We run build-and-fly workshops for beginners. We want a palm-sized quadcopter with a frame made from ice-lolly sticks, for learners to build and take home.

1. Volume: 25 a year, in small batches.
2. Make the frame mainly from the wide craft sticks we stock, 150 x 18 x 1.6 mm.
3. With the propellers turning, it must stay inside a 160 mm square. It must stand no more than 40 mm high.
4. Ready to fly, it weighs no more than 60 g. It must also lift 6 g of extras, such as a tag or a small lamp, fixed at the middle.
5. Without extras, it hovers for 7.5 minutes on one charge. The supply is 3.7 V nominal, and hovering draws no more than 13 W.
6. Without extras, full thrust at 3.7 V is at least twice its weight.
7. It is flown from a phone over its own Wi-Fi, with no other transmitter, at up to 15 m in a hall.
8. It charges in place from a 5 V USB-C lead. A flat battery can be swapped by hand without tools.
9. A switch on the craft stops all four motors, and unplugging the battery isolates it.
10. The electronics are shielded from knocks from above but stay visible. Learners need at least ten solder holes at 2.54 mm pitch for their own wiring, with 15 mm of free height above the board.
11. Learners break arms. One broken arm must be replaceable without renewing the rest of the frame.
12. Use is indoors, dry, on smooth floors and tables.

We are a model-making workshop that works in wood, with one small CNC router, a small laser and a soldering bench. One person makes each batch. We will not pay for moulds, so anything moulded has to be a stock item.

## Design

**What sets the size: hover power**

The 13 W limit and the 7.5 minutes settle most of the craft. For a given lift, hover power rises as the propeller shrinks. It also rises with mass to the power 1.5.

I choose 55 mm two-blade propellers on 7 x 20 mm brushed coreless motors. At 50 g all-up I estimate 0.85 A per motor, so 4 x 0.85 x 3.7 = 12.6 W, and the radio's 0.7 W would take that over the limit. Nylon screws in the cover instead of steel bring the craft to 48 g, and the motors to 3.4 x (48/50)^1.5 = 3.2 A, or 11.8 W. A 46 mm propeller would need about 55/46 as much, or 14 W, and fails. A 75 mm propeller in the 160 mm square limits the motor pitch to 85 mm. Its disc would then reach to 22.6 mm from the centre, over the board.

With 55 mm discs I set the motors on an 88 mm square. The swept square is 88 + 55 = 143 mm. Neighbouring discs are 33 mm apart, and each clears the centre plate and cover by 6.4 mm.

The cell is 450 mAh. In 7.5 minutes of hovering the motors take 3.2 A x 0.125 h = 400 mAh, which leaves 50 mAh for everything else. A 600 mAh cell of the same type adds about 4 g, and the hover draw rises to about 14 W. I keep the smaller cell for now, but it has hardly any reserve, so the flight time stays open.

**Motors without gears**

Brushless motors would need six transistors each; a brushed motor needs one. The propeller presses straight onto the 1 mm shaft.

The motor gives 0.74 mN m per ampere. Hovering therefore takes 0.59 mN m, against 1 mN m rated. Full thrust at 3.7 V is an estimated 29 g per motor at 1.9 A, or 1.4 mN m against a 2 mN m peak. That is over the motor's steady ratings of 1 mN m and 1.8 A, so full thrust is for short climbs only.

On a fresh cell the thrust reaches 0.34 N per motor, which is the load case for the frame. Inside the motor it lands on a thrust washer of 2.95 mm², at 0.12 MPa.

**A cross that can lose one arm**

The obvious frame is two whole sticks crossed in a half lap, with a motor at each end. It has fewer pieces, but one broken end condemns a stick that runs under everything else. I use four separate arms instead, each tongued into a corner of a centre plate and lying flush with it.

A butt joint there would be weak, so a strip under the plate, the splice, ties each pair of opposite arms. Its ends carry 7.7 mm of each arm. The two splices cross in a half lap, and one 2 mm beech dowel pins each to the plate.

The joint sees 0.34 N x 33.9 mm = 11.5 N mm. The splice is slotted there for a foot, so 6.2 mm of its 8 mm width works: 11.5 / (6.2 x 1.6²/6) = 4.35 MPa. At the arm's lead hole the stress is 3.2 MPa, so a blow on the motor can break the splice first. Maple breaks in bending at around 90 MPa. The lap leaves 0.75 mm of each splice, but the plate runs unbroken above it. There, two motors on one side bend it with 2 x 0.34 x 44 = 30 N mm, or 1.6 MPa across its 45 mm.

**Which wood goes where**

Arms, splices, feet and cover are maple sticks. The grain runs along each arm and splice, and from toe to tenon in each foot. 

The plate is 45 mm wide, more than a stick. Sticks glued edge to edge would swell across their grain against the splices and curl the frame, so the plate is 1.6 mm birch ply.

All the wood except the bought dowels is routed. A laser would char the edges that have to take glue. The router asks for 0.7 mm inside corners, and tongues, tenons and laps get 0.2 mm of play for glue. In the arms, the 9 mm bore is cut while the stick is whole, because the finished ring has only 2.3 mm of wood round it.

**Holding the motors and keeping the gyroscope quiet**

A stock rubber grommet snaps into each ring. Its 6.6 mm bore grips the 7 mm can at mid height and damps it. Friction alone holds the motor against its 0.34 N of lift, and that grip is still to be tested. A cup 7.6 mm deep sets all four at one height during assembly.

The board sits on 2 mm adhesive foam, cut by laser from sheet. The two dowels run up into 2.2 mm holes in foam and board. They square the board to the rotors within about 1 degree but leave the foam to carry it.

**Cover height**

The cover stands on four bought M3 nylon posts. With 15 mm posts only 11.8 mm would be left above the board, and 25 mm posts would make the craft 41 mm high. The 20 mm posts leave 16.8 mm and give 36 mm.

The cover is a lattice with six windows, cut from four sticks glued edge to edge. Its front and rear rims run across the grain, and a hard knock can split them. A 6 mm hood on the rear rim covers the radio's antenna end, which would otherwise stand 5.5 mm out. It passes its knocks on to that rim.

The switch is glued upright into a slot beside the cover's middle. Its knob stands 1.5 mm up, just lower than the screw heads.

**Electronics and wiring**

One 45 mm square board carries an ESP32 Wi-Fi module, inertial sensor, charger, cell protection and four motor transistors. The module's antenna end stands 5.5 mm past the board's rear edge, clear of its copper. Two rows of six holes at 2.54 mm serve the learners.

Full thrust draws 4 x 1.9 A plus the radio, 7.8 A. A common small 2 A battery plug can't carry even the hover current, so I use one rated at 9 A, with 15 A in bursts. Four motors started from rest at full throttle would draw an estimated 19 A for a moment, which is over that rating. The flight program therefore takes a second to raise the throttle from rest to full. On a fresh cell, speeding up the propellers then adds about 0.3 A to each motor's 2.3 A, and the plug carries 4 x 2.6 + 0.2 = 10.6 A. That has to be tested before a learner's first flight. Its socket is glued as well as soldered, which keeps the hand's force off the pins.

Each motor's leads leave through a channel in its end cap, so the floor can't pinch them. They run under the arm, rise through a 2 mm hole and end at the nearest board corner.

The cell hangs crosswise under the plate on two hook-and-loop pads, which fit between splices and screw heads. All the screws are nylon, the lower ones because they lie over the cell, the upper ones to save weight.

**Building and mending**

Dowels and splices go on the plate first, then arms, feet and rubber foot caps. Posts and grommets follow. Each propeller is pressed on with its motor standing on the bench, where the shaft's lower end takes the push. The motor then goes through its grommet into the setting cup. Foam, tested board, motor leads, cover and cell come last. The cover already holds its switch, whose two leads are soldered to the board before the cover goes on. The cell is placed where the craft balances.

To change an arm, unplug the cell, unscrew the cover and tip it forward on the switch's 40 mm leads, unsolder two motor leads, push out the motor, and pare the glue from tongue, splice and foot.

**Check against the brief**

- Sticks: met, except for the ply plate.
- No moulds: met, every moulded part is a stock item. Who makes and fits out the 25 boards a year is still to be settled.
- Size: met, 143 mm square swept, of 160 mm allowed, and 36 mm to the screw heads, of 40 mm.
- Mass: met by estimate. Motors 13.6 g, cell 13 g, board 9 g, frame 10 g and the rest about 2.5 g make 48 g, against 60 g.
- 6 g of extras: to be tested. By estimate, thrust is still 116/54 = 2.1 times the weight, but the flight is shorter.
- Hover power: not shown. The estimate is only 0.4 W under the 13 W limit, so the draw must be measured before release. The motors take 3.2 A and the radio averages up to 0.2 A, so 3.4 x 3.7 = 12.6 W. Steel cover screws, 2 g heavier, would make it 13.3 W.
- 7.5 minutes: missed by estimate. The motors use 89% of the cell and the radio, averaging up to 0.2 A, another 6%. The low-cell lamp is likely to call the landing before the cell is that empty. A cell that holds more at the same weight must be found and flown; it can be rated below 70C, but then it sags more, which costs thrust, and its protection must trip lower. Even in a step from hover it must leave the radio 3.0 V, or the craft drops out of control; the present cell leaves an estimated 3.05 V when it rests at 3.7 V, and less below that, so the flight program must limit throttle steps once the lamp lights.
- Thrust: 116/48 = 2.4 times the weight, to be tested.
- Phone control at 15 m: to be tested, with the hood over the antenna.
- USB-C charging: met by the circuit, where the socket's 5 V feeds a 0.25 A charger.
- Cell change by hand: to be tried. The plug sits between two posts, with about 3 mm on each side for the fingernails.
- Stopping: met by the circuit. The switch drops the 3.3 V rail and the transistors' gates fall low. On the board it would sit between the front propellers, and be no emergency stop for a hand. In the cover, 8 mm beside the middle that the extras need, a finger reaches it from above the propellers. The knob is only 1.3 mm wide, so this has to be tried. Unplugging isolates the battery, as both its leads end in the plug.
- Shielding: strength not shown. The hood reaches 0.5 mm past the radio's antenna end, and of the electronics only the switch's knob stands out of the cover, whose six windows keep the board in view. The front and rear rims need a ply strip glued along them against splitting.
- Learners' wiring: met, with 12 holes and 16.8 mm of height, or 15.8 mm under the switch, against ten and 15 mm. The foam closes the holes underneath, so wires are soldered from above.
- Arm replacement: not shown. A knock can break the splice before the arm, so the splice must be made wider at its slot. Changing an arm alone is possible with a knife, to be tried.
- Indoor floors: met only if they are smooth. The cell hangs 2.1 mm and the motors 2.5 mm above the floor, so a landing more than about 4 degrees off level touches a motor. Longer feet would fit under the height limit, but they are 1.6 mm tabs, and a sideways landing would bend them harder. A touched motor has only its grommet's friction to hold it, so the feet must become longer and thicker unless landing tests show that it stays put.

The model that follows doesn't have the better cell, the wider splice or the rims' ply strips yet, and that holds up the first batch.

design.py (build123d, millimetres) builds the pieces and their assembly, and ends with product, the parts list, where each made piece names the folder of its shop programs. Its other words: bodies: what moves as one, the first standing still; joins: how the copies of a body hold; joints: a tree, each at 0 in the pose drawn; holds_by: the pair that keeps a setting, or hand, or load; stops: copies that meet at the end of a range; cables: drawn only; order: each copy with the way it comes from, and how far; show: about six seconds of the product at work; yearly: how many are made in a year; spec: the ratings, loads, sizes and flows of such a product; drives: what moves each axis; tools: tool points with their payload; balances: it walks, flies, swims or balances.

FILE: design.py
"""Palm-sized Wi-Fi quadcopter with an airframe of ice-lolly sticks. The USB end is the front, toward -y."""
import math

from build123d import *


WOOD = "maple"
PLATE_WOOD = "plywood"  # birch model ply as thick as a stick: it doesn't swell against the splices glued across it
STICK_L = 150
STICK_W = 18
STICK_T = 1.6
CORNER_R = 0.7  # the router bit rounds the inside corners
GLUE_GAP = 0.2  # play of tongues, tenons and laps
LEAD_IN = 0.3  # at bores, dowels and tenons

# Rotor square: front right, rear right, rear left, front left
MOTOR_PITCH = 88
MOTOR_R = MOTOR_PITCH / math.sqrt(2)
ARM_ANGLES = (225, 135, 45, 315)
ROTOR_NAMES = ("front right", "rear right", "rear left", "front left")
ROTOR_SENSES = (1, -1, 1, -1)  # 1: anticlockwise from above
BLADE_ANGLES = (-44, 48, -45, 40)

# Octagon of the centre plate and the cover
DECK_L = 59
DECK_W = 45
DECK_CORNER = 12
ROOT_R = (DECK_L / 2 + DECK_W / 2 - DECK_CORNER) / math.sqrt(2)  # centre to a cut corner
DECK_R = 1  # the corners are sanded round
POST_X = 26.5
POST_Y = 9.5
SCREW_HOLE = 3.2  # clearance for M3

# Two dowels under the radio module: each pins a splice to the plate, and both guide the foam pad and the board
DOWEL_D = 2
DOWEL_L = 6
DOWEL_R = 8  # from the craft's centre, along the rear arms
DOWEL_HOLE = 2.05  # glued in the wood
DOWEL_GUIDE = 2.2  # free in foam and board, so that the foam alone carries the gyroscope

# Lattice of the cover
STRIP_W = 16  # a stick with both edges jointed; four, glued edge to edge from side to side, are the blank
STRIP_COUNT = 4
SEAM_DEPTH = 0.1  # the hairline along each glue joint
RIM = 5.5
SIDE_RIM = 6
RIB = 4
HOOD = (20, 6)  # behind the rear rim, over the radio's antenna end
SPINE_L = 28  # room for the switch beside the middle
SPINE_W = 10.6
FORK_X = 6.2  # where the slanted ribs' centre lines cross the spine's
FORK_ANGLE = 45

# Arm
ARM_L = MOTOR_R - ROOT_R
ARM_W = 8
RING_D = 13.6
RING_BORE = 9  # seat of the grommet
FLARE_R = 22
TONGUE_W = 4
TONGUE_L = 5.5
LEAD_HOLE_R = 37.8  # from the craft's centre
LEAD_HOLE_D = 2

# Splice, foot and pad
SPLICE_OUT_R = 36
SPLICE_NOSE = 2  # its ends taper
LAP_DEPTH = 0.85  # the two splices cross under the plate in a half lap
FOOT_R = 29
FOOT_TOP_W = 8
FOOT_TIP_W = 5.6
FOOT_H = 6
TOE_L = 2.7  # the foot runs on inside its rubber cap
TOE_ROOT_W = 3.6
TOE_TIP_W = 2.4
PAD_WALL = 0.8  # all round the toe, and under it
PAD_H = TOE_L + PAD_WALL

# Posts and ISO 7380 M3 x 8 button screws; 0.06 N m spares the wood, and the nylon thread grips against shaking
POST_L = 20
POST_AF = 5.5
POST_THREAD_L = 8
SCREW_D = 3
SCREW_PITCH = 0.5
SCREW_L = 8  # two diameters deep in the nylon post
SCREW_HEAD_D = 5.7
SCREW_HEAD_H = 1.65
SCREW_KEY = 2

# Motor grommet
GROMMET_D = 12.2
GROMMET_DOME_H = 1.8
GROMMET_LIP_D = 11
GROMMET_LIP_H = 1
GROMMET_BORE = 6.6  # grips the can

# Coreless motor 7 x 20; its front face is z = 0
CAN_D = 7
CAN_L = 20
CAN_WALL = 0.3
NOSE_D = 2.8
NOSE_H = 0.5
SHAFT_D = 1
SHAFT_OUT = 5
RUNNING_PLAY = 0.04
SLEEVE_D = 2.2
SLEEVE_END = 14
BUSH_D = 1.6
BUSH_L = 1.5
MAGNET_D = 4.9
MAGNET_L = 12.5
AIR_GAP = 0.15
WINDING_L = 14
WASHER_T = 0.2
DISC_T = 1.2
COMMUTATOR_D = 1.6
COMMUTATOR_L = 2.8
CAP_H = 3.6
CAP_FLOOR = 1.2
CAP_WALL = 0.6
BRUSH_T = 0.12
BRUSH_H = 0.9
BRUSH_L = 3.2
MOTOR_LEAD_D = 0.6
LEAD_WAY = (1.4, 0.8)  # width and depth of the rim's two notches, and of the leads' channel in the end cap
LEAD_EXIT = 1.4  # from the axis
CAN_BORE = CAN_D - 2 * CAN_WALL
WINDING_BORE = MAGNET_D + 2 * AIR_GAP
DISC_TOP = SLEEVE_END + WASHER_T

# Propeller; the hub's underside is z = 0
PROP_D = 55
HUB_D = 4.4
HUB_H = 7.2
HUB_STEM_D = 3.5
HUB_STEM_H = 1.4
HUB_SHOULDER_H = 2.8
HUB_BORE = 0.98  # pressed on the 1 mm shaft
HUB_LIFT = 0.8  # above the can's face
BLADE_Z = 3.6
BLADE_CONE = 1.5  # the blades rise toward their tips
BLADE_CAMBER = 0.07
BLADE_EDGE = 0.12
BLADE_ROWS = [  # radius, chord, blade angle, thickness
    (0.9, 3.6, 36, 0.9), (4, 5, 31, 0.8), (8, 6.7, 25, 0.7), (12, 7.8, 20, 0.65), (16, 8.2, 17, 0.6),
    (20, 7.7, 14.5, 0.55), (23.5, 6.3, 13, 0.5), (25.8, 4.4, 12, 0.4), (27, 2.6, 11, 0.3), (PROP_D / 2, 0.8, 11, 0.2)]

# Controller board and its foam pad
BOARD_W = 45
BOARD_CORNER = 5.5
BOARD_T = 1.2
BOARD_TAB = (4, 7)  # carries the cell's socket to its mouth
BOARD_TAB_R = 1
FOAM_L = 33
FOAM_W = 44
FOAM_T = 2
FOAM_R = 2
HEADER_X = 12.7
HEADER_Y = 0.3
HEADER_PITCH = 2.54
HEADER_COUNT = 6
HEADER_HOLE = 1
MOTOR_PAD_R = 25.8  # from the craft's centre
MOTOR_PAD_PITCH = 2
MOTOR_PAD_HOLE = 0.7

# ESP32-WROOM-32 module
MODULE_W = 18
MODULE_L = 25.5
MODULE_T = 0.8
MODULE_Y = 2.5  # its front edge
MODULE_PAD_PITCH = 1.27
MODULE_PAD_FIRST = 1.5
MODULE_SIDE_PADS = 14
MODULE_END_PADS = 10
MODULE_PAD_D = 0.55
SHIELD_W = 15.8
SHIELD_L = 17.6
SHIELD_H = 2.3
SHIELD_INSET = 1.1
SHIELD_WALL = 0.2
SHIELD_VENT = (-6.4, 10, 0.8)  # x, y, diameter

# USB Type-C receptacle
USB_W = 8.94
USB_H = 3.26
USB_L = 7.3
USB_MOUTH_W = 8.34
USB_MOUTH_H = 2.56
USB_DEPTH = 6.2
USB_TONGUE = (6.69, 4.45, 0.7)
USB_LEG = (0.3, 0.8, 0.9)
USB_LEG_X = 4.32
USB_LEG_SLOTS = ((2.6, 1.2), (6.78, 1.7))  # behind the mouth, and length of the board's slot
USB_SLOT_W = 0.6
USB_DIMPLE = (1.7, 5.3, 1.1)  # x, y, diameter

# Slide switch, upright in a slot of the cover's spine
SWITCH_X = 8  # beside the middle, which the extras need
SWITCH_BODY = (6.7, 2.6, 1.4)
SWITCH_Y = -(SWITCH_BODY[2] + GLUE_GAP) / 2  # it lies against the slot's front wall
SWITCH_TRAVEL = 1.5
SWITCH_KNOB = (1.3, 1.5, 0.8)
SWITCH_CARRIAGE = (3, 1.4)
SWITCH_PLAY = 0.05

# Cell connector of the BT2.0 class: two 1 mm banana contacts, 9 A steady and 15 A in bursts
PIN_PITCH = 2.5
PIN_X = -20
PIN_D = 1
PIN_HOLE = 1.3
PIN_OUT = 0.8  # under the board
SOCKET = (5.8, 5.9, 4.8)
SOCKET_MOUTH = BOARD_W / 2 + BOARD_TAB[0] + PIN_X  # ahead of the pins
PLUG_NOSE = (4.85, 4.8, 3.5)
PLUG_TIGHT = 0.04  # the plug's friction lock
PLUG_GRIP = (2, 5.8, 4.5)
PLUG_FLANGE = (0.8, 6.8)  # for the fingernails
PLUG_KEY = (1.2, 0.65)

# Cell, 1S 450 mAh 70C, and what holds it
CELL_L = 58
CELL_W = 17
CELL_T = 6
CELL_EDGE_R = 1.6
CELL_SLEEVE = 0.25
CELL_LEAD_D = 1.7  # 20 AWG, silicone
CELL_LEAD_Y = (4.2, 6.2)  # red, black
TAPE_PAD = (16, 12)  # two pairs, between the splices and the screw heads
TAPE_X = 20.5
HOOK_T = 1.7
LOOP_T = 1.8
TAPE_MESH = 0.5  # the hooks sink into the pile; the cell then hangs 1.3 clear of splices and screw heads

# Levels above the floor
SPLICE_Z = PAD_H + FOOT_H
PLATE_Z = SPLICE_Z + STICK_T
DECK_Z = PLATE_Z + STICK_T
COVER_Z = DECK_Z + POST_L
SWITCH_Z = COVER_Z + STICK_T - SWITCH_BODY[1] / 2  # its body ends flush with the cover's top
BOARD_Z = DECK_Z + FOAM_T
PARTS_Z = BOARD_Z + BOARD_T
MOTOR_Z = 22.5
HOOK_Z = PLATE_Z - HOOK_T
LOOP_Z = HOOK_Z + TAPE_MESH - LOOP_T
CELL_Z = LOOP_Z - CELL_T

UP = (Align.CENTER, Align.CENTER, Align.MIN)
DOWN = (Align.CENTER, Align.CENTER, Align.MAX)


def on_arm(angle, r, z, side=0):
    """The point r from the centre along an arm, and side to its left."""
    a = math.radians(angle)
    return (r * math.cos(a) - side * math.sin(a), r * math.sin(a) + side * math.cos(a), z)


def octagon(length, width, corner):
    with BuildSketch() as outline:
        Rectangle(length, width)
        chamfer(outline.vertices(), corner)
    return outline.sketch


def vertices_between(sketch, angle, near, far, half_width):
    """The corners of a sketch that lie on an arm's line, between two distances from the origin."""
    turned = [(v, Vector(v).rotate(Axis.Z, -angle)) for v in sketch.vertices()]
    return [v for v, p in turned if near < p.X < far and abs(p.Y) < half_width]


# ---------------------------------------------------------------- airframe

POSTS = [(x * POST_X, y * POST_Y) for x, y in ((-1, -1), (-1, 1), (1, 1), (1, -1))]
DOWELS = [on_arm(angle, DOWEL_R, 0)[:2] for angle in ARM_ANGLES[1:3]]
SEAMS = [(k - STRIP_COUNT / 2) * STRIP_W for k in range(1, STRIP_COUNT)]


def deck_outline():
    with BuildSketch() as outline:
        add(octagon(DECK_L, DECK_W, DECK_CORNER))
        fillet(outline.vertices(), DECK_R)
    return outline.sketch


def make_plate():
    """Centre plate: four notches for the arms' tongues, holes for the posts and the dowels."""
    notch_w, notch_l = TONGUE_W + GLUE_GAP, TONGUE_L + GLUE_GAP
    with BuildPart() as plate:
        with BuildSketch() as plan:
            add(deck_outline())
            for angle in ARM_ANGLES:
                with Locations(Location(on_arm(angle, ROOT_R, 0), angle)):
                    RectangleRounded(2 * notch_l, notch_w, CORNER_R, mode=Mode.SUBTRACT)
                fillet(vertices_between(plan, angle, ROOT_R - LEAD_IN, ROOT_R + LEAD_IN, notch_w / 2 + LEAD_IN), CORNER_R + GLUE_GAP)
        extrude(amount=STICK_T)
        for places, diameter in ((POSTS, SCREW_HOLE), (DOWELS, DOWEL_HOLE)):
            with Locations(*[(x, y, STICK_T) for x, y in places]):
                Hole(diameter / 2)
    return plate.part


def make_dowel():
    with BuildPart() as dowel:
        Cylinder(DOWEL_D / 2, DOWEL_L, align=UP)
        chamfer(dowel.edges().filter_by(GeomType.CIRCLE), LEAD_IN)
    return dowel.part


def make_arm():
    """The motor's axis is the origin; the root and its tongue lie toward -x."""
    with BuildPart() as arm:
        with BuildSketch() as plan:
            Circle(RING_D / 2)
            Rectangle(ARM_L, ARM_W, align=(Align.MAX, Align.CENTER))
            fillet(vertices_between(plan, 180, 0, RING_D / 2, ARM_W), FLARE_R)
            with Locations((-ARM_L, 0)):
                RectangleRounded(2 * TONGUE_L, TONGUE_W, CORNER_R)
            fillet(vertices_between(plan, 180, ARM_L - LEAD_IN, ARM_L + LEAD_IN, TONGUE_W / 2 + LEAD_IN), CORNER_R)
        extrude(amount=STICK_T)
        with Locations((0, 0, STICK_T)):
            CounterSinkHole(RING_BORE / 2, RING_BORE / 2 + LEAD_IN, counter_sink_angle=90)
        with Locations((LEAD_HOLE_R - MOTOR_R, 0, STICK_T)):
            Hole(LEAD_HOLE_D / 2)
    return arm.part


def make_splice():
    """Ties two opposite arms under the plate, so that their bending runs along the grain; its ends are their ledges, and carry their feet."""
    with BuildPart() as splice:
        with BuildSketch():
            add(octagon(2 * SPLICE_OUT_R, ARM_W, SPLICE_NOSE))
            with Locations((-FOOT_R, 0), (FOOT_R, 0)):
                SlotCenterToCenter(FOOT_TOP_W, STICK_T + GLUE_GAP, mode=Mode.SUBTRACT)
        extrude(amount=STICK_T)
        with Locations((0, 0, STICK_T)):
            Box(ARM_W + GLUE_GAP, ARM_W, LAP_DEPTH, align=DOWN, mode=Mode.SUBTRACT)
        with Locations((DOWEL_R, 0, STICK_T)):
            Hole(DOWEL_HOLE / 2)
    return splice.part


def foot_outline():
    """A tapered tab: the straight part above y = 0 is its tenon, and the narrow end its toe."""
    half = [(TOE_TIP_W / 2, -FOOT_H - TOE_L), (TOE_ROOT_W / 2, -FOOT_H), (FOOT_TIP_W / 2, -FOOT_H), (FOOT_TOP_W / 2, 0), (FOOT_TOP_W / 2, STICK_T)]
    with BuildSketch() as side:
        Polygon(*half, *[(-x, y) for x, y in reversed(half)], align=None)
        fillet(side.vertices().group_by(Axis.Y)[1].sort_by(Axis.X)[1:3], CORNER_R)
        chamfer(side.vertices().group_by(Axis.Y)[-1], LEAD_IN)
    return side.sketch


def make_foot():
    with BuildPart() as foot:
        add(foot_outline())
        extrude(amount=STICK_T)
    return foot.part


def make_foot_pad():
    """A push-on rubber end cap, as it sits: stretched over the flat toe up to the foot's shoulders, and glued. Its sole is z = 0."""
    sole, mouth = TOE_TIP_W / 2 + PAD_WALL, TOE_ROOT_W / 2 + PAD_WALL
    with BuildPart() as pad:
        with BuildSketch(Plane.XZ):
            Polygon((-sole, 0), (sole, 0), (mouth, PAD_H), (-mouth, PAD_H), align=None)
        extrude(amount=STICK_T / 2 + PAD_WALL, both=True)
        fillet(pad.edges().group_by(Axis.Z)[1], PAD_WALL)
        fillet(pad.edges().group_by(Axis.Z)[0], PAD_WALL / 2)
        with BuildSketch(Plane.XZ):
            with Locations((0, SPLICE_Z)):
                add(foot_outline())
        extrude(amount=STICK_T / 2, both=True, mode=Mode.SUBTRACT)
    return pad.part


def cover_lattice():
    """Plan of the whole cover: a rim with a hood at the rear, a spine that forks at both ends and holds the switch, and a rib from front to rear."""
    inner_l, inner_w = DECK_L - 2 * SIDE_RIM, DECK_W - 2 * RIM
    inner_corner = (inner_l + inner_w) / 2 - (ROOT_R - RIM) * math.sqrt(2)
    forks = [Location((x * FORK_X, 0, 0), y * (90 - x * (90 - FORK_ANGLE))) for x in (-1, 1) for y in (-1, 1)]
    with BuildSketch() as windows:
        add(octagon(inner_l, inner_w, inner_corner))
        Rectangle(SPINE_L, SPINE_W, mode=Mode.SUBTRACT)
        Rectangle(RIB, DECK_W, mode=Mode.SUBTRACT)
        with Locations(*forks):
            Rectangle(DECK_L / 2, RIB, align=(Align.MIN, Align.CENTER), mode=Mode.SUBTRACT)
        fillet(windows.vertices(), CORNER_R)
    with BuildSketch() as lattice:
        add(deck_outline())
        with Locations((0, DECK_W / 2)):
            Rectangle(*HOOD, align=(Align.CENTER, Align.MIN))
        fillet([v for v in lattice.vertices() if abs(v.X) < HOOD[0] / 2 + DECK_R], DECK_R)
        add(windows.sketch, mode=Mode.SUBTRACT)
        with Locations((SWITCH_X, 0)):
            SlotCenterToCenter(SWITCH_BODY[0], SWITCH_BODY[2] + GLUE_GAP, mode=Mode.SUBTRACT)
    return lattice.sketch


def make_cover():
    """One layer of whole sticks, glued edge to edge and then routed."""
    with BuildPart() as cover:
        with BuildSketch():
            add(cover_lattice())
        extrude(amount=STICK_T)
        with Locations(*[(x, y, STICK_T) for x, y in POSTS]):
            Hole(SCREW_HOLE / 2)
        with BuildSketch(Plane.XZ):
            with Locations(*[(x, STICK_T) for x in SEAMS]):
                RegularPolygon(SEAM_DEPTH, 4)
        extrude(amount=DECK_W, both=True, mode=Mode.SUBTRACT)
    return cover.part


def make_post():
    with BuildPart() as post:
        with BuildSketch():
            RegularPolygon(POST_AF / 2, 6, major_radius=False, rotation=30)
        extrude(amount=POST_L)
        for end in (Plane.XY.offset(POST_L), Plane.XY.rotated((180, 0, 0))):
            with Locations(end):
                CounterSinkHole(SCREW_D / 2, SCREW_D / 2 + LEAD_IN, POST_THREAD_L, 90)
    return post.part


def make_button_screw():
    rim, crown, tip, socket = 0.25, 1.2, 0.35, 1.1
    with BuildPart() as screw:
        with BuildSketch(Plane.XZ):
            with BuildLine():
                Polyline((crown, SCREW_HEAD_H), (0, SCREW_HEAD_H), (0, -SCREW_L), (SCREW_D / 2 - tip, -SCREW_L),
                         (SCREW_D / 2, tip - SCREW_L), (SCREW_D / 2, 0), (SCREW_HEAD_D / 2, 0), (SCREW_HEAD_D / 2, rim))
                RadiusArc((SCREW_HEAD_D / 2, rim), (crown, SCREW_HEAD_H), -SCREW_D)
            make_face()
        revolve(axis=Axis.Z)
        with BuildSketch(Plane.XY.offset(SCREW_HEAD_H)):
            RegularPolygon(SCREW_KEY / 2, 6, major_radius=False)
        extrude(amount=-socket, mode=Mode.SUBTRACT)
    return screw.part


# ---------------------------------------------------------------- drives

def make_grommet():
    """The arm's upper face is z = 0."""
    bore, groove, under, rim, crest = GROMMET_BORE / 2, RING_BORE / 2, -STICK_T - GROMMET_LIP_H, 0.4, 0.4
    with BuildPart() as grommet:
        with BuildSketch(Plane.XZ):
            with BuildLine():
                Polyline((bore + crest, GROMMET_DOME_H), (bore + LEAD_IN / 2, GROMMET_DOME_H), (bore, GROMMET_DOME_H - LEAD_IN), (bore, under),
                         (groove, under), (GROMMET_LIP_D / 2, -STICK_T - rim), (GROMMET_LIP_D / 2, -STICK_T), (groove, -STICK_T),
                         (groove, 0), (GROMMET_D / 2, 0), (GROMMET_D / 2, rim))
                RadiusArc((GROMMET_D / 2, rim), (bore + crest, GROMMET_DOME_H), -GROMMET_D / 3)
            make_face()
        revolve(axis=Axis.Z)
    return grommet.part


def motor_tube(outer, bore, depth, length):
    """A ring inside the motor, which begins depth under the can's face."""
    with BuildPart() as tube:
        with BuildSketch(Plane.XY.offset(-depth)):
            Circle(outer / 2)
            Circle(bore / 2, mode=Mode.SUBTRACT)
        extrude(amount=-length)
    return tube.part


def make_motor_can():
    with BuildPart() as can:
        Cylinder(CAN_D / 2, CAN_L, align=DOWN)
        fillet(can.edges().group_by(Axis.Z)[-1], 2 * CAN_WALL)
        Cylinder(NOSE_D / 2, NOSE_H, align=UP)
        with Locations((0, 0, -2 * CAN_WALL)):
            Cylinder(CAN_BORE / 2, CAN_L, align=DOWN, mode=Mode.SUBTRACT)
        Hole(SLEEVE_D / 2)
        with Locations((0, 0, -CAN_L)):
            Box(CAN_D, *LEAD_WAY, align=UP, mode=Mode.SUBTRACT)
    return can.part


def make_motor_sleeve():
    return motor_tube(SLEEVE_D, BUSH_D, -NOSE_H, SLEEVE_END + NOSE_H)


def make_motor_bush():
    return motor_tube(BUSH_D, SHAFT_D + RUNNING_PLAY, 0, BUSH_L)


def make_motor_magnet():
    return motor_tube(MAGNET_D, SLEEVE_D, SLEEVE_END - WASHER_T - MAGNET_L, MAGNET_L)


def make_motor_washer():
    return motor_tube(SLEEVE_D, SHAFT_D + RUNNING_PLAY, SLEEVE_END, WASHER_T)


def make_motor_end_cap():
    """The leads lie in a channel toward -x, so that the motor's end is flat and a landing doesn't pinch them."""
    with BuildPart() as cap:
        with Locations((0, 0, -CAN_L)):
            Cylinder(CAN_BORE / 2, CAP_H, align=UP)
        with Locations((0, 0, CAP_FLOOR - CAN_L)):
            Cylinder(CAN_BORE / 2 - CAP_WALL, CAP_H, align=UP, mode=Mode.SUBTRACT)
        with Locations((MOTOR_LEAD_D - LEAD_EXIT, 0, -CAN_L)):
            Box(CAN_D, *LEAD_WAY, align=(Align.MAX, Align.CENTER, Align.MIN), mode=Mode.SUBTRACT)
    return cap.part


def make_motor_brush():
    """A leaf on a post in the end cap; it lies against the commutator."""
    post, anchor = 0.6, 1.7
    with BuildPart() as brush:
        with Locations((anchor, COMMUTATOR_D / 2, CAP_FLOOR - CAN_L)):
            Box(post, post, CAP_H - CAP_FLOOR, align=(Align.CENTER, Align.MIN, Align.MIN))
        with Locations((anchor, COMMUTATOR_D / 2, CAP_H - CAN_L)):
            Box(BRUSH_L, BRUSH_T, BRUSH_H, align=(Align.MAX, Align.MIN, Align.MAX))
    return brush.part


def make_motor_shaft():
    """Its lower end stands on the end cap, which takes the push when a propeller is fitted."""
    with BuildPart() as shaft:
        with Locations((0, 0, SHAFT_OUT)):
            Cylinder(SHAFT_D / 2, SHAFT_OUT + CAN_L - CAP_FLOOR - RUNNING_PLAY, align=DOWN)
        chamfer(shaft.edges().filter_by(GeomType.CIRCLE), SHAFT_D / 10)
    return shaft.part


def make_motor_disc():
    return motor_tube(WINDING_BORE, SHAFT_D, DISC_TOP, DISC_T)


def make_motor_winding():
    return motor_tube(CAN_BORE - 2 * AIR_GAP, WINDING_BORE, DISC_TOP + DISC_T - WINDING_L, WINDING_L)


def make_motor_commutator():
    return motor_tube(COMMUTATOR_D, SHAFT_D, DISC_TOP + DISC_T, COMMUTATOR_L)


def aerofoil(chord, angle, thickness, sense):
    """A cambered blade section; its leading edge is the high one, toward +x if sense is 1."""
    stations = ((-0.5, BLADE_EDGE), (-0.2, 0.8 * thickness), (0.1, thickness), (0.35, 0.8 * thickness), (0.5, BLADE_EDGE))
    upper, lower = ([Vector(sense * u * chord, BLADE_CAMBER * chord * (0.5 - 4 * u * u) + face * t / 2).rotate(Axis.Z, sense * angle)
                     for u, t in stations] for face in (1, -1))
    with BuildSketch() as section:
        with BuildLine():
            Spline(*upper)
            Line(upper[-1], lower[-1])
            Spline(*lower)
            Line(lower[0], upper[0])
        make_face()
    return section.sketch


def propeller(sense):
    sections = [aerofoil(chord, angle, thickness, sense) for _, chord, angle, thickness in BLADE_ROWS]
    with BuildPart() as blade:
        for row, section in zip(BLADE_ROWS, sections):
            with BuildSketch(Plane((row[0], 0, BLADE_Z + row[0] * math.tan(math.radians(BLADE_CONE))), x_dir=(0, 1, 0), z_dir=(1, 0, 0))):
                add(section)
        loft()
    with BuildPart() as prop:
        with BuildSketch(Plane.XZ):
            with BuildLine():
                Polyline((0, HUB_H), (0, 0), (HUB_STEM_D / 2, 0), (HUB_STEM_D / 2, HUB_STEM_H))
                Spline((HUB_STEM_D / 2, HUB_STEM_H), (HUB_D / 2, HUB_SHOULDER_H), tangents=((0, 1), (0, 1)))
                Line((HUB_D / 2, HUB_SHOULDER_H), (HUB_D / 2, HUB_H - HUB_D / 2))
                CenterArc((0, HUB_H - HUB_D / 2), HUB_D / 2, 0, 90)
            make_face()
        revolve(axis=Axis.Z)
        with PolarLocations(0, 2):
            add(blade.part)
        with Locations(Plane.XY.rotated((180, 0, 0))):
            CounterSinkHole(HUB_BORE / 2, HUB_BORE / 2 + LEAD_IN, SHAFT_OUT - HUB_LIFT, 90)
    return prop.part


def make_propeller_anticlockwise():
    return propeller(1)


def make_propeller_clockwise():
    return propeller(-1)


# ---------------------------------------------------------------- electrics

HEADER_HOLES = [[(x * HEADER_X, HEADER_Y + k * HEADER_PITCH) for k in range(HEADER_COUNT)] for x in (-1, 1)]
MOTOR_PADS = [[on_arm(angle, MOTOR_PAD_R, 0, side * MOTOR_PAD_PITCH / 2)[:2] for side in (1, -1)] for angle in ARM_ANGLES]
CELL_PINS = [(PIN_X, side * PIN_PITCH / 2) for side in (1, -1)]  # minus, plus


def board_outline():
    with BuildSketch() as outline:
        add(octagon(BOARD_W, BOARD_W, BOARD_CORNER))
        with Locations((-BOARD_W / 2, 0)):
            Rectangle(*BOARD_TAB, align=(Align.MAX, Align.CENTER))
        fillet([v for v in outline.vertices() if abs(v.Y) < BOARD_TAB[1]], BOARD_TAB_R)
    return outline.sketch


def make_controller_board():
    with BuildPart() as board:
        with BuildSketch():
            add(board_outline())
            for places, diameter in ((sum(HEADER_HOLES, []), HEADER_HOLE), (sum(MOTOR_PADS, []), MOTOR_PAD_HOLE), (CELL_PINS, PIN_HOLE), (DOWELS, DOWEL_GUIDE)):
                with Locations(*places):
                    Circle(diameter / 2, mode=Mode.SUBTRACT)
            for behind, length in USB_LEG_SLOTS:
                with Locations(*[(x * USB_LEG_X, behind - BOARD_W / 2) for x in (-1, 1)]):
                    SlotOverall(length, USB_SLOT_W, rotation=90, mode=Mode.SUBTRACT)
        extrude(amount=BOARD_T)
    return board.part


def make_board_pad():
    with BuildPart() as pad:
        with BuildSketch():
            RectangleRounded(FOAM_L, FOAM_W, FOAM_R)
            with Locations(*DOWELS):
                Circle(DOWEL_GUIDE / 2, mode=Mode.SUBTRACT)
        extrude(amount=FOAM_T)
    return pad.part


def make_radio_module():
    """The middle of the front edge is the origin; the antenna is the bare end."""
    with BuildPart() as module:
        with BuildSketch():
            Rectangle(MODULE_W, MODULE_L, align=(Align.CENTER, Align.MIN))
            with Locations((0, MODULE_PAD_FIRST + (MODULE_SIDE_PADS - 1) * MODULE_PAD_PITCH / 2)):
                with GridLocations(MODULE_W, MODULE_PAD_PITCH, 2, MODULE_SIDE_PADS):
                    Circle(MODULE_PAD_D / 2, mode=Mode.SUBTRACT)
            with GridLocations(MODULE_PAD_PITCH, 0, MODULE_END_PADS, 1):
                Circle(MODULE_PAD_D / 2, mode=Mode.SUBTRACT)
        extrude(amount=MODULE_T)
    return module.part


def make_radio_shield():
    with BuildPart() as shield:
        with BuildSketch(Plane.XY.offset(MODULE_T)):
            with Locations((0, SHIELD_INSET + SHIELD_L / 2)):
                RectangleRounded(SHIELD_W, SHIELD_L, 3 * SHIELD_WALL)
        extrude(amount=SHIELD_H)
        fillet(shield.edges().group_by(Axis.Z)[-1], 2 * SHIELD_WALL)
        with BuildSketch(Plane.XY.offset(MODULE_T)):
            with Locations((0, SHIELD_INSET + SHIELD_L / 2)):
                RectangleRounded(SHIELD_W - 2 * SHIELD_WALL, SHIELD_L - 2 * SHIELD_WALL, 2 * SHIELD_WALL)
        extrude(amount=SHIELD_H - SHIELD_WALL, mode=Mode.SUBTRACT)
        with Locations((*SHIELD_VENT[:2], MODULE_T + SHIELD_H)):
            Hole(SHIELD_VENT[2] / 2)
    return shield.part


def make_usb_shell():
    """The middle of the mouth's lower edge is the origin."""
    with BuildPart() as shell:
        with BuildSketch(Plane.XZ):
            with Locations((0, USB_H / 2)):
                RectangleRounded(USB_W, USB_H, USB_H / 2 - LEAD_IN / 2)
                SlotOverall(USB_MOUTH_W, USB_MOUTH_H, mode=Mode.SUBTRACT)
        extrude(amount=-USB_L)
        with Locations(*[(x * USB_LEG_X, behind, USB_H / 2) for x in (-1, 1) for behind, _ in USB_LEG_SLOTS]):
            Box(USB_LEG[0], USB_LEG[1], USB_LEG[2] + USB_H / 2, align=DOWN)
        with Locations(*[(x * USB_DIMPLE[0], USB_DIMPLE[1], USB_H) for x in (-1, 1)]):
            Hole(USB_DIMPLE[2] / 2, USB_H / 2)
    return shell.part


def make_usb_insert():
    with BuildPart() as insert:
        with BuildSketch(Plane.XZ.offset(-USB_DEPTH)):
            with Locations((0, USB_H / 2)):
                SlotOverall(USB_MOUTH_W, USB_MOUTH_H)
        extrude(amount=USB_DEPTH - USB_L)
        with Locations((0, USB_DEPTH, USB_H / 2)):
            Box(*USB_TONGUE, align=(Align.CENTER, Align.MAX, Align.CENTER))
    return insert.part


def make_switch_body():
    height = SWITCH_KNOB[2] + 2 * SWITCH_PLAY
    with BuildPart() as body:
        Box(*SWITCH_BODY, align=UP)
        chamfer(body.edges().filter_by(Axis.Z), LEAD_IN)
        with Locations((0, 0, SWITCH_BODY[2] / 2)):
            Box(SWITCH_CARRIAGE[0] + SWITCH_TRAVEL, SWITCH_CARRIAGE[1] + 2 * SWITCH_PLAY, height, mode=Mode.SUBTRACT)
            Box(SWITCH_KNOB[0] + SWITCH_TRAVEL + 2 * SWITCH_PLAY, SWITCH_BODY[1], height, align=(Align.CENTER, Align.MAX, Align.CENTER), mode=Mode.SUBTRACT)
    return body.part


def make_switch_slider():
    with BuildPart() as slider:
        with Locations((0, 0, SWITCH_BODY[2] / 2)):
            Box(*SWITCH_CARRIAGE, SWITCH_KNOB[2])
            Box(SWITCH_KNOB[0], SWITCH_KNOB[1] + SWITCH_BODY[1] / 2, SWITCH_KNOB[2], align=(Align.CENTER, Align.MAX, Align.CENTER))
    return slider.part


def make_cell_socket():
    """The origin lies between the pins, on the board; the mouth looks toward -x and has a slot for the plug's key."""
    outward, middle = (Align.MIN, Align.CENTER, Align.CENTER), SOCKET[2] / 2
    with BuildPart() as socket:
        with Locations((-SOCKET_MOUTH, 0, middle)):
            Box(*SOCKET, align=outward)
            Box(*PLUG_NOSE, align=outward, mode=Mode.SUBTRACT)
        with Locations((-SOCKET_MOUTH, 0, SOCKET[2])):
            Box(PLUG_NOSE[0], PLUG_KEY[0], 2 * PLUG_KEY[1], align=outward, mode=Mode.SUBTRACT)
        for _, y in CELL_PINS:
            with BuildLine() as bend:
                FilletPolyline((PIN_D - SOCKET_MOUTH, y, middle), (0, y, middle), (0, y, -BOARD_T - PIN_OUT), radius=PIN_D)
            with BuildSketch(Plane.XY.offset(-BOARD_T - PIN_OUT)):
                with Locations((0, y)):
                    Circle(PIN_D / 2)
            sweep(path=bend.line)
    return socket.part


def make_cell_plug():
    """The origin lies in the middle of the socket's mouth."""
    inward = (Align.MIN, Align.CENTER, Align.CENTER)
    with BuildPart() as plug:
        Box(PLUG_NOSE[0], PLUG_NOSE[1] + PLUG_TIGHT, PLUG_NOSE[2] + PLUG_TIGHT, align=inward)
        chamfer(plug.faces().sort_by(Axis.X)[-1].edges(), LEAD_IN)
        Box(*PLUG_GRIP, align=(Align.MAX, Align.CENTER, Align.CENTER))
        with Locations((-PLUG_GRIP[0], 0, 0)):
            Box(*PLUG_FLANGE, PLUG_GRIP[2], align=inward)
        with Locations((0, 0, PLUG_NOSE[2] / 2)):
            Box(PLUG_NOSE[0] - 2 * LEAD_IN, *PLUG_KEY, align=(Align.MIN, Align.CENTER, Align.MIN))
        with BuildSketch(Plane.YZ):
            with Locations(*[(y, 0) for _, y in CELL_PINS]):
                Circle(PIN_D / 2)
        extrude(amount=PLUG_NOSE[0], mode=Mode.SUBTRACT)
    return plug.part


def make_cell_pouch():
    with BuildPart() as pouch:
        with BuildSketch(Plane.YZ):
            with Locations((0, CELL_T / 2)):
                RectangleRounded(CELL_W - 2 * CELL_SLEEVE, CELL_T - 2 * CELL_SLEEVE, CELL_EDGE_R - CELL_SLEEVE)
        extrude(amount=CELL_L / 2, both=True)
        fillet(pouch.faces().filter_by(Axis.X).edges(), 2 * CELL_SLEEVE)
    return pouch.part


def make_cell_sleeve():
    """Shrink sleeve round the pouch, open at both ends."""
    with BuildPart() as sleeve:
        with BuildSketch(Plane.YZ):
            with Locations((0, CELL_T / 2)):
                RectangleRounded(CELL_W, CELL_T, CELL_EDGE_R)
                RectangleRounded(CELL_W - 2 * CELL_SLEEVE, CELL_T - 2 * CELL_SLEEVE, CELL_EDGE_R - CELL_SLEEVE, mode=Mode.SUBTRACT)
        extrude(amount=CELL_L / 2, both=True)
    return sleeve.part


def cell_tape(thickness):
    """One half of the hook-and-loop pair that carries the cell"""
    with BuildPart() as tape:
        with BuildSketch():
            Rectangle(*TAPE_PAD)
        extrude(amount=thickness)
    return tape.part


def make_hook_tape():
    return cell_tape(HOOK_T)


def make_loop_tape():
    return cell_tape(LOOP_T)


def along_arms(r, z):
    return [Location(on_arm(angle, r, z), angle) for angle in ARM_ANGLES]


def upright(thickness):
    """Stands a flat piece up in the middle plane of its arm."""
    return Location((0, thickness / 2, 0), (90, 0, 0))

MOTORS = along_arms(MOTOR_R, MOTOR_Z)
HUBS = [Location(on_arm(angle, MOTOR_R, MOTOR_Z + HUB_LIFT), turn) for angle, turn in zip(ARM_ANGLES, BLADE_ANGLES)]
SWITCH_PLACE = Location((SWITCH_X, SWITCH_Y, SWITCH_Z), (-90, 0, 0))  # knob up
PLUG_X = PIN_X - SOCKET_MOUTH
PLUG_Z = PARTS_Z + SOCKET[2] / 2

if __name__ == "__main__":
    dowel, arm, splice, foot, foot_pad = make_dowel(), make_arm(), make_splice(), make_foot(), make_foot_pad()
    post, screw, hook_tape, loop_tape = make_post(), make_button_screw(), make_hook_tape(), make_loop_tape()
    grommet, can, sleeve, bush, magnet = make_grommet(), make_motor_can(), make_motor_sleeve(), make_motor_bush(), make_motor_magnet()
    washer, end_cap, brush, shaft = make_motor_washer(), make_motor_end_cap(), make_motor_brush(), make_motor_shaft()
    disc, winding, commutator = make_motor_disc(), make_motor_winding(), make_motor_commutator()
    anticlockwise, clockwise = make_propeller_anticlockwise(), make_propeller_clockwise()
    assembly = Compound(children=[
        Location((0, 0, PLATE_Z)) * make_plate(),  # Plate-1
        *[Location((x, y, SPLICE_Z)) * dowel for x, y in DOWELS],  # Dowel
        *[place * arm for place in along_arms(MOTOR_R, PLATE_Z)],  # Arm
        Location((0, 0, PLATE_Z), ARM_ANGLES[2]) * Rotation(180, 0, 0) * splice,  # Splice-1
        Location((0, 0, SPLICE_Z), ARM_ANGLES[1]) * splice,  # Splice-2
        *[place * upright(STICK_T) * foot for place in along_arms(FOOT_R, SPLICE_Z)],  # Foot
        *[place * foot_pad for place in along_arms(FOOT_R, 0)],  # Foot pad
        *[Location((x, y, DECK_Z)) * post for x, y in POSTS],  # Post
        *[Location((x, y, z), (turn, 0, 0)) * screw for z, turn in ((PLATE_Z, 180), (COVER_Z + STICK_T, 0)) for x, y in POSTS],  # Screw
        Location((0, 0, COVER_Z)) * make_cover(),  # Cover-1
        *[place * grommet for place in along_arms(MOTOR_R, DECK_Z)],  # Grommet
        *[place * can for place in MOTORS],  # Motor can
        *[place * sleeve for place in MOTORS],  # Motor sleeve
        *[place * Location((0, 0, NOSE_H)) * bush for place in MOTORS],  # Motor upper bush
        *[place * Location((0, 0, BUSH_L - SLEEVE_END)) * bush for place in MOTORS],  # Motor lower bush
        *[place * magnet for place in MOTORS],  # Motor magnet
        *[place * washer for place in MOTORS],  # Motor washer
        *[place * end_cap for place in MOTORS],  # Motor end cap
        *[place * brush for place in MOTORS],  # Motor plus brush
        *[place * Rotation(0, 0, 180) * brush for place in MOTORS],  # Motor minus brush
        *[place * shaft for place in MOTORS],  # Motor shaft
        *[place * disc for place in MOTORS],  # Motor disc
        *[place * winding for place in MOTORS],  # Motor winding
        *[place * commutator for place in MOTORS],  # Motor commutator
        HUBS[0] * anticlockwise,  # Red anticlockwise propeller-1
        HUBS[1] * clockwise,  # Black clockwise propeller-1
        HUBS[2] * anticlockwise,  # Black anticlockwise propeller-1
        HUBS[3] * clockwise,  # Red clockwise propeller-1
        Location((0, 0, DECK_Z)) * make_board_pad(),  # Board pad-1
        Location((0, 0, BOARD_Z)) * make_controller_board(),  # Controller board-1
        Location((0, MODULE_Y, PARTS_Z)) * make_radio_module(),  # Radio module-1
        Location((0, MODULE_Y, PARTS_Z)) * make_radio_shield(),  # Radio shield-1
        Location((0, -BOARD_W / 2, PARTS_Z)) * make_usb_shell(),  # USB shell-1
        Location((0, -BOARD_W / 2, PARTS_Z)) * make_usb_insert(),  # USB insert-1
        SWITCH_PLACE * make_switch_body(),  # Switch body-1
        SWITCH_PLACE * Location((SWITCH_TRAVEL / 2, 0, 0)) * make_switch_slider(),  # Switch slider-1
        Location((PIN_X, 0, PARTS_Z)) * make_cell_socket(),  # Cell socket-1
        Location((PLUG_X, 0, PLUG_Z)) * make_cell_plug(),  # Cell plug-1
        *[Location((x * TAPE_X, 0, HOOK_Z)) * hook_tape for x in (-1, 1)],  # Hook tape
        *[Location((x * TAPE_X, 0, LOOP_Z)) * loop_tape for x in (-1, 1)],  # Loop tape
        Location((0, 0, CELL_Z)) * make_cell_pouch(),  # Cell pouch-1
        Location((0, 0, CELL_Z)) * make_cell_sleeve(),  # Cell sleeve-1
    ])


# ---------------------------------------------------------------- product

PAIR, FOUR = (1, 2), (1, 2, 3, 4)
PROPELLERS = ("Red anticlockwise propeller", "Black clockwise propeller", "Black anticlockwise propeller", "Red clockwise propeller")
MOTOR = "coreless motor 7 x 20, shaft 1, 3.7 V, 48000 rpm unloaded, 1.8 A"
STATOR_PARTS = {  # material, finish, grams
    "Motor can": ("steel, nickel plated", "nickel", 1.05), "Motor sleeve": ("brass", "brass", 0.2),
    "Motor upper bush": ("sintered bronze", "bronze", 0.01), "Motor lower bush": ("sintered bronze", "bronze", 0.01),
    "Motor magnet": ("neodymium", "steel", 1.35), "Motor washer": ("polyester", "white plastic", 0.001),
    "Motor end cap": ("PA6", "white plastic", 0.07),
    "Motor plus brush": ("silver alloy", "silver", 0.01), "Motor minus brush": ("silver alloy", "silver", 0.01)}
ROTOR_PARTS = {
    "Motor shaft": ("stainless steel, hardened and ground", "steel", 0.15), "Motor disc": ("PBT", "white plastic", 0.03),
    "Motor winding": ("enamelled copper", "copper", 0.5), "Motor commutator": ("silver alloy", "silver", 0.02)}
RADIO = "ESP32-WROOM-32 Wi-Fi module, 3.3 V"
USB = "USB Type-C receptacle, 16 pins, 5 V 3 A"
SWITCH = "slide switch PCM12, changeover, with detent, 0.3 A"
CELL = "lithium polymer flight cell, 3.7 V, 450 mAh, 70C, with leads"
TAPE = "self-adhesive hook-and-loop pad set"  # listed as one unit; the halves peel apart to change the cell
STICK = {"material": WOOD, "finish": WOOD}
LEAD_COLOURS = {1: ("black pvc", "white pvc"), -1: ("blue pvc", "red pvc")}


def copies(name, numbers=FOUR):
    return [f"{name}-{n}" for n in numbers]


def motor_lead(angle, side, finish):
    """From the end cap along the arm's underside, up through its hole and over to the board's corner."""
    pair, pad = side * 0.55 * MOTOR_LEAD_D, side * MOTOR_PAD_PITCH / 2
    channel = MOTOR_Z - CAN_L + LEAD_WAY[1] / 2
    way = [  # distance from the centre, height, offset, climb in degrees
        (MOTOR_R - LEAD_EXIT, channel, pair, 0), (MOTOR_R - CAN_D / 2, channel, pair, 0),
        (MOTOR_R - CAN_D, channel + 2, pair, 45), (MOTOR_R - 2 * CAN_D, PLATE_Z - 3, pair, 8),
        (LEAD_HOLE_R + 3, PLATE_Z - 2.2, pair, 15), (LEAD_HOLE_R, PLATE_Z + STICK_T / 2, pair, 70),
        (LEAD_HOLE_R - 3, BOARD_Z + 0.3, pair, 25), (MOTOR_PAD_R + 3, PARTS_Z + 0.9, pad, 0), (MOTOR_PAD_R, PARTS_Z, pad, -40)]
    return {"d": MOTOR_LEAD_D, "finish": finish,
            "through": [["frame", on_arm(angle, r, z, offset), on_arm(angle, -math.cos(math.radians(climb)), math.sin(math.radians(climb)))]
                        for r, z, offset, climb in way]}


def cell_lead(cell_y, plug_y, finish):
    """Half a turn from the cell's end up to the plug."""
    low = CELL_Z + CELL_T / 2
    radius = (PLUG_Z - low) / 2
    return {"d": CELL_LEAD_D, "finish": finish, "through": [
        ["frame", [-CELL_L / 2, cell_y, low], [-1, 0, 0]],
        ["frame", [-CELL_L / 2 - radius, (cell_y + plug_y) / 2, low + radius], [0, (plug_y - cell_y) / (2 * radius), 1]],
        ["frame", [PLUG_X - PLUG_GRIP[0], plug_y, PLUG_Z], [1, 0, 0]]]}


def switch_lead(side):
    """A slack loop from the switch down to the board, so that the cover can be tipped aside."""
    pair = SWITCH_Y + SWITCH_BODY[2] / 2 + side * 0.55 * MOTOR_LEAD_D
    top = SWITCH_Z - SWITCH_BODY[1] / 2
    way = [(SWITCH_X, 0, top), (-SWITCH_X, -3, (top + PARTS_Z) / 2), (SWITCH_X, -6, PARTS_Z)]
    return {"d": MOTOR_LEAD_D, "finish": "white pvc", "through": [["frame", [x, y + pair, z], [0, 0, -1]] for x, y, z in way]}


def flight():
    stages = [(0.8, (1, 1, 1, 1)), (1.2, (3, 3, 3, 3)), (0.9, (2, 2, 3, 3)), (0.9, (2, 3, 3, 2)), (0.9, (3, 2, 3, 2)), (0.8, (1, 1, 1, 1))]
    turns, steps = [0, 0, 0, 0], [{"move": {"power switch": -SWITCH_TRAVEL}, "seconds": 0.4}, {"light": True, "seconds": 0.3}]
    for seconds, shares in stages:
        turns = [done + share for done, share in zip(turns, shares)]
        steps.append({"move": {name: 360 * sense * done for name, sense, done in zip(ROTOR_NAMES, ROTOR_SENSES, turns)}, "seconds": seconds, "steady": True})
    return steps


product = {
    "name": "Popsicle-stick ESP32 quadcopter",
    "yearly": 25,
    "pieces": {
        "Plate": {"folder": "plate", "material": PLATE_WOOD, "finish": WOOD},
        "Arm": {"folder": "arm", **STICK},
        "Splice": {"folder": "splice", **STICK},
        "Foot": {"folder": "foot", **STICK},
        "Cover": {"folder": "cover", **STICK},
        "Board pad": {"folder": "board_pad", "material": "foam", "finish": "white foam"},
        "Controller board": {"folder": "controller_board", "material": "FR4", "finish": "black plastic"},  # black solder mask
        "Foot pad": {"bought": "push-on rubber end cap, bore 2.5, wall 0.8, cut to 3.5 long", "material": "rubber", "finish": "light grey rubber", "grams": 0.04},
        "Dowel": {"bought": "wood dowel 2 x 6, beech", "material": "beech", "finish": "beech"},
        "Post": {"bought": "hexagon standoff M3 x 20, female-female, 5.5 across flats, black nylon", "material": "PA6", "finish": "black plastic", "grams": 0.47,
                 "threads": [{"male": False, "d": SCREW_D, "pitch": SCREW_PITCH, "from": [0, 0, end], "to": [0, 0, abs(end - POST_THREAD_L)]} for end in (0, POST_L)]},
        "Screw": {"bought": "ISO7380 M3x8 nylon", "material": "PA6", "finish": "black plastic"},  # nylon, as four lie over the cell and steel in the cover adds 2 g
        "Grommet": {"bought": "rubber grommet, bore 6.6, for a 9 mm hole in a 1.6 mm panel", "material": "rubber", "finish": "black rubber", "grams": 0.25},
        **{name: {"bought": MOTOR, "material": material, "finish": finish, "grams": grams}
           for name, (material, finish, grams) in {**STATOR_PARTS, **ROTOR_PARTS}.items()},
        **{name: {"bought": f"two-blade propeller 55 mm, push-on for a 1 mm shaft, {name.split()[1]}, {name.split()[0].lower()}", "material": "PP",
                  "finish": "#f8503c plastic" if name.startswith("Red") else "#26282a plastic", "grams": 0.3} for name in PROPELLERS},
        "Radio module": {"bought": RADIO, "material": "FR4", "finish": "#2c2e30 plastic", "grams": 1.4},  # black solder mask
        "Radio shield": {"bought": RADIO, "material": "nickel silver", "finish": "nickel", "grams": 0.8},
        "USB shell": {"bought": USB, "material": "stainless steel", "finish": "nickel", "grams": 0.45},
        "USB insert": {"bought": USB, "material": "PA6", "finish": "black plastic", "grams": 0.15},
        "Switch body": {"bought": SWITCH, "material": "steel, tin plated", "finish": "nickel", "grams": 0.08},
        "Switch slider": {"bought": SWITCH, "material": "PA6", "finish": "black plastic", "grams": 0.01},
        "Cell socket": {"bought": "1S board socket, BT2.0 class, side entry, 2 gold-plated 1 mm pins, 9 A, 15 A burst", "material": "PA6", "finish": "white plastic", "grams": 0.25},
        "Cell plug": {"bought": "1S keyed plug, BT2.0 class, 2 poles, 9 A, 15 A burst, on the cell's leads", "material": "PA6", "finish": "white plastic", "grams": 0.25},
        "Hook tape": {"bought": TAPE, "material": "fabric", "finish": "black fabric", "grams": 0.07},
        "Loop tape": {"bought": TAPE, "material": "fabric", "finish": "black fabric", "grams": 0.07},
        "Cell pouch": {"bought": CELL, "material": "foil pouch, lithium polymer", "finish": "white plastic", "grams": 12.2},  # foil with white end tape
        "Cell sleeve": {"bought": CELL, "material": "PVC", "finish": "#f07c1e plastic", "grams": 0.5},
    },
    "bodies": {
        "frame": [],
        **{f"{name} rotor": [f"{part}-{n}" for part in ROTOR_PARTS] + [f"{prop}-1"] for n, name, prop in zip(FOUR, ROTOR_NAMES, PROPELLERS)},
        "slider": ["Switch slider-1"],
    },
    "joins": [
        *[[part, "Plate-1", "glue"] for part in (*copies("Arm"), *copies("Splice", PAIR), *copies("Dowel", PAIR))],
        ["Dowel-1", "Splice-2", "glue"],
        ["Dowel-2", "Splice-1", "glue"],
        ["Splice-1", "Splice-2", "glue"],
        *[[f"{part}-{n}", f"Splice-{splice}", "glue"] for n, splice in zip(FOUR, (1, 2, 1, 2)) for part in ("Arm", "Foot")],
        *[[f"{part}-{n}", f"Foot-{n}", "glue"] for n in FOUR for part in ("Arm", "Foot pad")],
        *[[f"Grommet-{n}", f"Arm-{n}", "snap"] for n in FOUR],
        *[[f"Motor can-{n}", f"Grommet-{n}", "press"] for n in FOUR],
        *[[f"{prop}-1", f"Motor shaft-{n}", "press"] for n, prop in zip(FOUR, PROPELLERS)],
        *[["Board pad-1", other, "glue"] for other in ("Plate-1", "Controller board-1")],
        *[[part, "Controller board-1", "solder"] for part in ("Radio module-1", "USB shell-1", "Cell socket-1")],
        ["Switch body-1", "Cover-1", "glue"],
        ["Cell socket-1", "Controller board-1", "glue"],  # epoxy under the housing keeps the hand's force off the pins
        ["USB shell-1", "USB insert-1", "crimp"],
        ["Cell plug-1", "Cell socket-1", "press"],  # a friction lock that the fingers undo
        *[[hook, "Plate-1", "glue"] for hook in copies("Hook tape", PAIR)],
        *[[loop, "Cell sleeve-1", "glue"] for loop in copies("Loop tape", PAIR)],
    ],
    "joints": [
        *[{"name": name, "type": "hinge", "on": "frame", "moves": f"{name} rotor", "at": on_arm(angle, MOTOR_R, MOTOR_Z), "axis": [0, 0, 1]}
          for name, angle in zip(ROTOR_NAMES, ARM_ANGLES)],
        {"name": "power switch", "type": "slide", "on": "frame", "moves": "slider", "at": [SWITCH_X, SWITCH_Y + SWITCH_BODY[2] / 2, SWITCH_Z],
         "axis": [1, 0, 0], "range": [-SWITCH_TRAVEL, 0], "holds_by": ["Switch slider-1", "Switch body-1"]},
    ],
    "stops": [{"joint": "power switch", "at": end, "between": ["Switch slider-1", "Switch body-1"]} for end in (-SWITCH_TRAVEL, 0)],
    # Direct drive: 0.74 mN m an ampere and 0.7 ohm, so the motor gives 1 mN m at 35000 rpm and 2 mN m at 2.8 A
    # With its propeller it hovers at 16200 rpm and 0.8 A, and lifts 29 g at full thrust: 25400 rpm, 1.9 A (34 g and 2.3 A on a fresh cell)
    "drives": [{"joint": name, "by": [f"Motor can-{n}", f"Motor shaft-{n}"], "rated": 0.001, "peak": 0.002, "speed": 210000, "brake": False}
               for n, name in zip(FOUR, ROTOR_NAMES)],
    "tools": [{"on": "Plate-1", "at": [0, 0, PLATE_Z], "payload_kg": 0.006}],
    "balances": True,
    # Rails
    #   +BATT  3.7 V from the cell, through its red and black leads, the plug BT1 (9 A, 15 A in bursts) and pours of 70 um copper:
    #          3.4 A hovering, 7.8 A at full thrust, 11.7 A with all drives at their peak and the radio sending
    #          U6 with Q7 and Q8 opens its minus lead under 2.4 V, over 4.3 V and on a short circuit: at 30 A, the cell's 70C,
    #          and never under 23 A, while four motors that start from rest at full throttle would draw 19 A without the flight program's ramp
    #   +5V    5 V from the USB socket J1, 0.5 A: charger U3, which gives the cell 0.25 A
    #          TVS array U7, just behind the socket, clamps this rail and both data lines against static discharge
    #   VSYS   the higher of the two, through Q5 or D5, 0.5 A
    #   +3V3   3.3 V, 0.5 A, from low-dropout regulator U2: radio module U1, inertial sensor U4, serial bridge U5
    #          Q5 and U2 drop 0.13 V, which leaves 3.2 V at full thrust and 3.05 V in a step from hover, on a cell that rests at 3.7 V;
    #          the low-cell lamp calls the landing there, and full thrust still leaves the radio its 3.0 V at 3.5 V
    # Drives, each from +BATT through its own pair of leads, with a flyback diode and an 8 A low-side transistor of 20 milliohms,
    #   which bears a blocked propeller: 5.5 A and 0.6 W on a fresh cell
    #   front right M1: Q1, black and white    rear right M2: Q2, red and blue
    #   rear left M3: Q3, black and white      front left M4: Q4, red and blue
    # Sensors: U4 on the two-wire bus, and the cell's voltage through a divider, both on the board; no brakes or encoders
    # Stop: switch SW1 in the cover closes U2's enable line through two leads. Open, or with a lead broken, it turns +3V3 off,
    #   and the gates' pull-downs cut all four drives; the plug isolates the cell
    "cables": [
        *[motor_lead(angle, side, finish) for angle, sense in zip(ARM_ANGLES, ROTOR_SENSES) for side, finish in zip((1, -1), LEAD_COLOURS[sense])],
        cell_lead(CELL_LEAD_Y[0], -PIN_PITCH / 2, "red silicone"),
        cell_lead(CELL_LEAD_Y[1], PIN_PITCH / 2, "black silicone"),
        *[switch_lead(side) for side in (1, -1)],
    ],
    "order": [
        {"put": ["Plate-1"]},
        *[{"put": parts, "from": [0, 0, -1], "travel": 20} for parts in (copies("Dowel", PAIR), ["Splice-1"], ["Splice-2"])],
        *[{"put": [f"Arm-{n}"], "from": on_arm(angle, 1, 0), "travel": 20} for n, angle in zip(FOUR, ARM_ANGLES)],
        *[{"put": copies(part), "from": [0, 0, -1], "travel": 20} for part in ("Foot", "Foot pad")],
        {"put": copies("Post"), "from": [0, 0, 1], "travel": 20},
        {"put": copies("Screw"), "from": [0, 0, -1], "travel": 20},
        {"put": copies("Grommet"), "from": [0, 0, 1], "travel": 15},
        # Each propeller is pressed on while its motor stands flat on the bench. The can is then gripped and pushed through the grommet
        # into a slotted setting cup 7.6 deep, which backs the ring and stops all four at one height
        *[{"group": f"drive {n}", "steps": [{"put": [f"{part}-{n}" for part in (*STATOR_PARTS, *ROTOR_PARTS)]},
                                            {"put": [f"{prop}-1"], "from": [0, 0, 1], "travel": 15}]} for n, prop in zip(FOUR, PROPELLERS)],
        *[{"put": [f"@drive {n}"], "from": [0, 0, 1], "travel": 30} for n in FOUR],
        {"put": ["Board pad-1"], "from": [0, 0, 1], "travel": 30},
        {"group": "controller", "steps": [
            {"put": ["Controller board-1"]},
            *[{"put": unit, "from": [0, 0, 1], "travel": 15} for unit in (
                ["Radio module-1", "Radio shield-1"], ["USB shell-1", "USB insert-1"], ["Cell socket-1"])]]},
        {"put": ["@controller"], "from": [0, 0, 1], "travel": 30},
        {"group": "cover unit", "steps": [
            {"put": ["Cover-1"]},
            {"put": ["Switch body-1", "Switch slider-1"], "from": [0, 0, 1], "travel": 15}]},
        {"put": ["@cover unit"], "from": [0, 0, 1], "travel": 20},
        {"put": copies("Screw", (5, 6, 7, 8)), "from": [0, 0, 1], "travel": 20},
        {"put": copies("Hook tape", PAIR) + copies("Loop tape", PAIR), "from": [0, 0, -1], "travel": 20},
        {"put": ["Cell pouch-1", "Cell sleeve-1"], "from": [0, 0, -1], "travel": 20},
        {"put": ["Cell plug-1"], "from": [-1, 0, 0], "travel": 15},
    ],
    "show": flight(),
    "spec": {"grams": 48, "volts": 3.7, "watts": 13, "run_hours": 0.125,
             "loads": [{"on": can, "newtons": 0.34, "way": [0, 0, 1]} for can in copies("Motor can")]},  # full thrust on a fresh cell
}
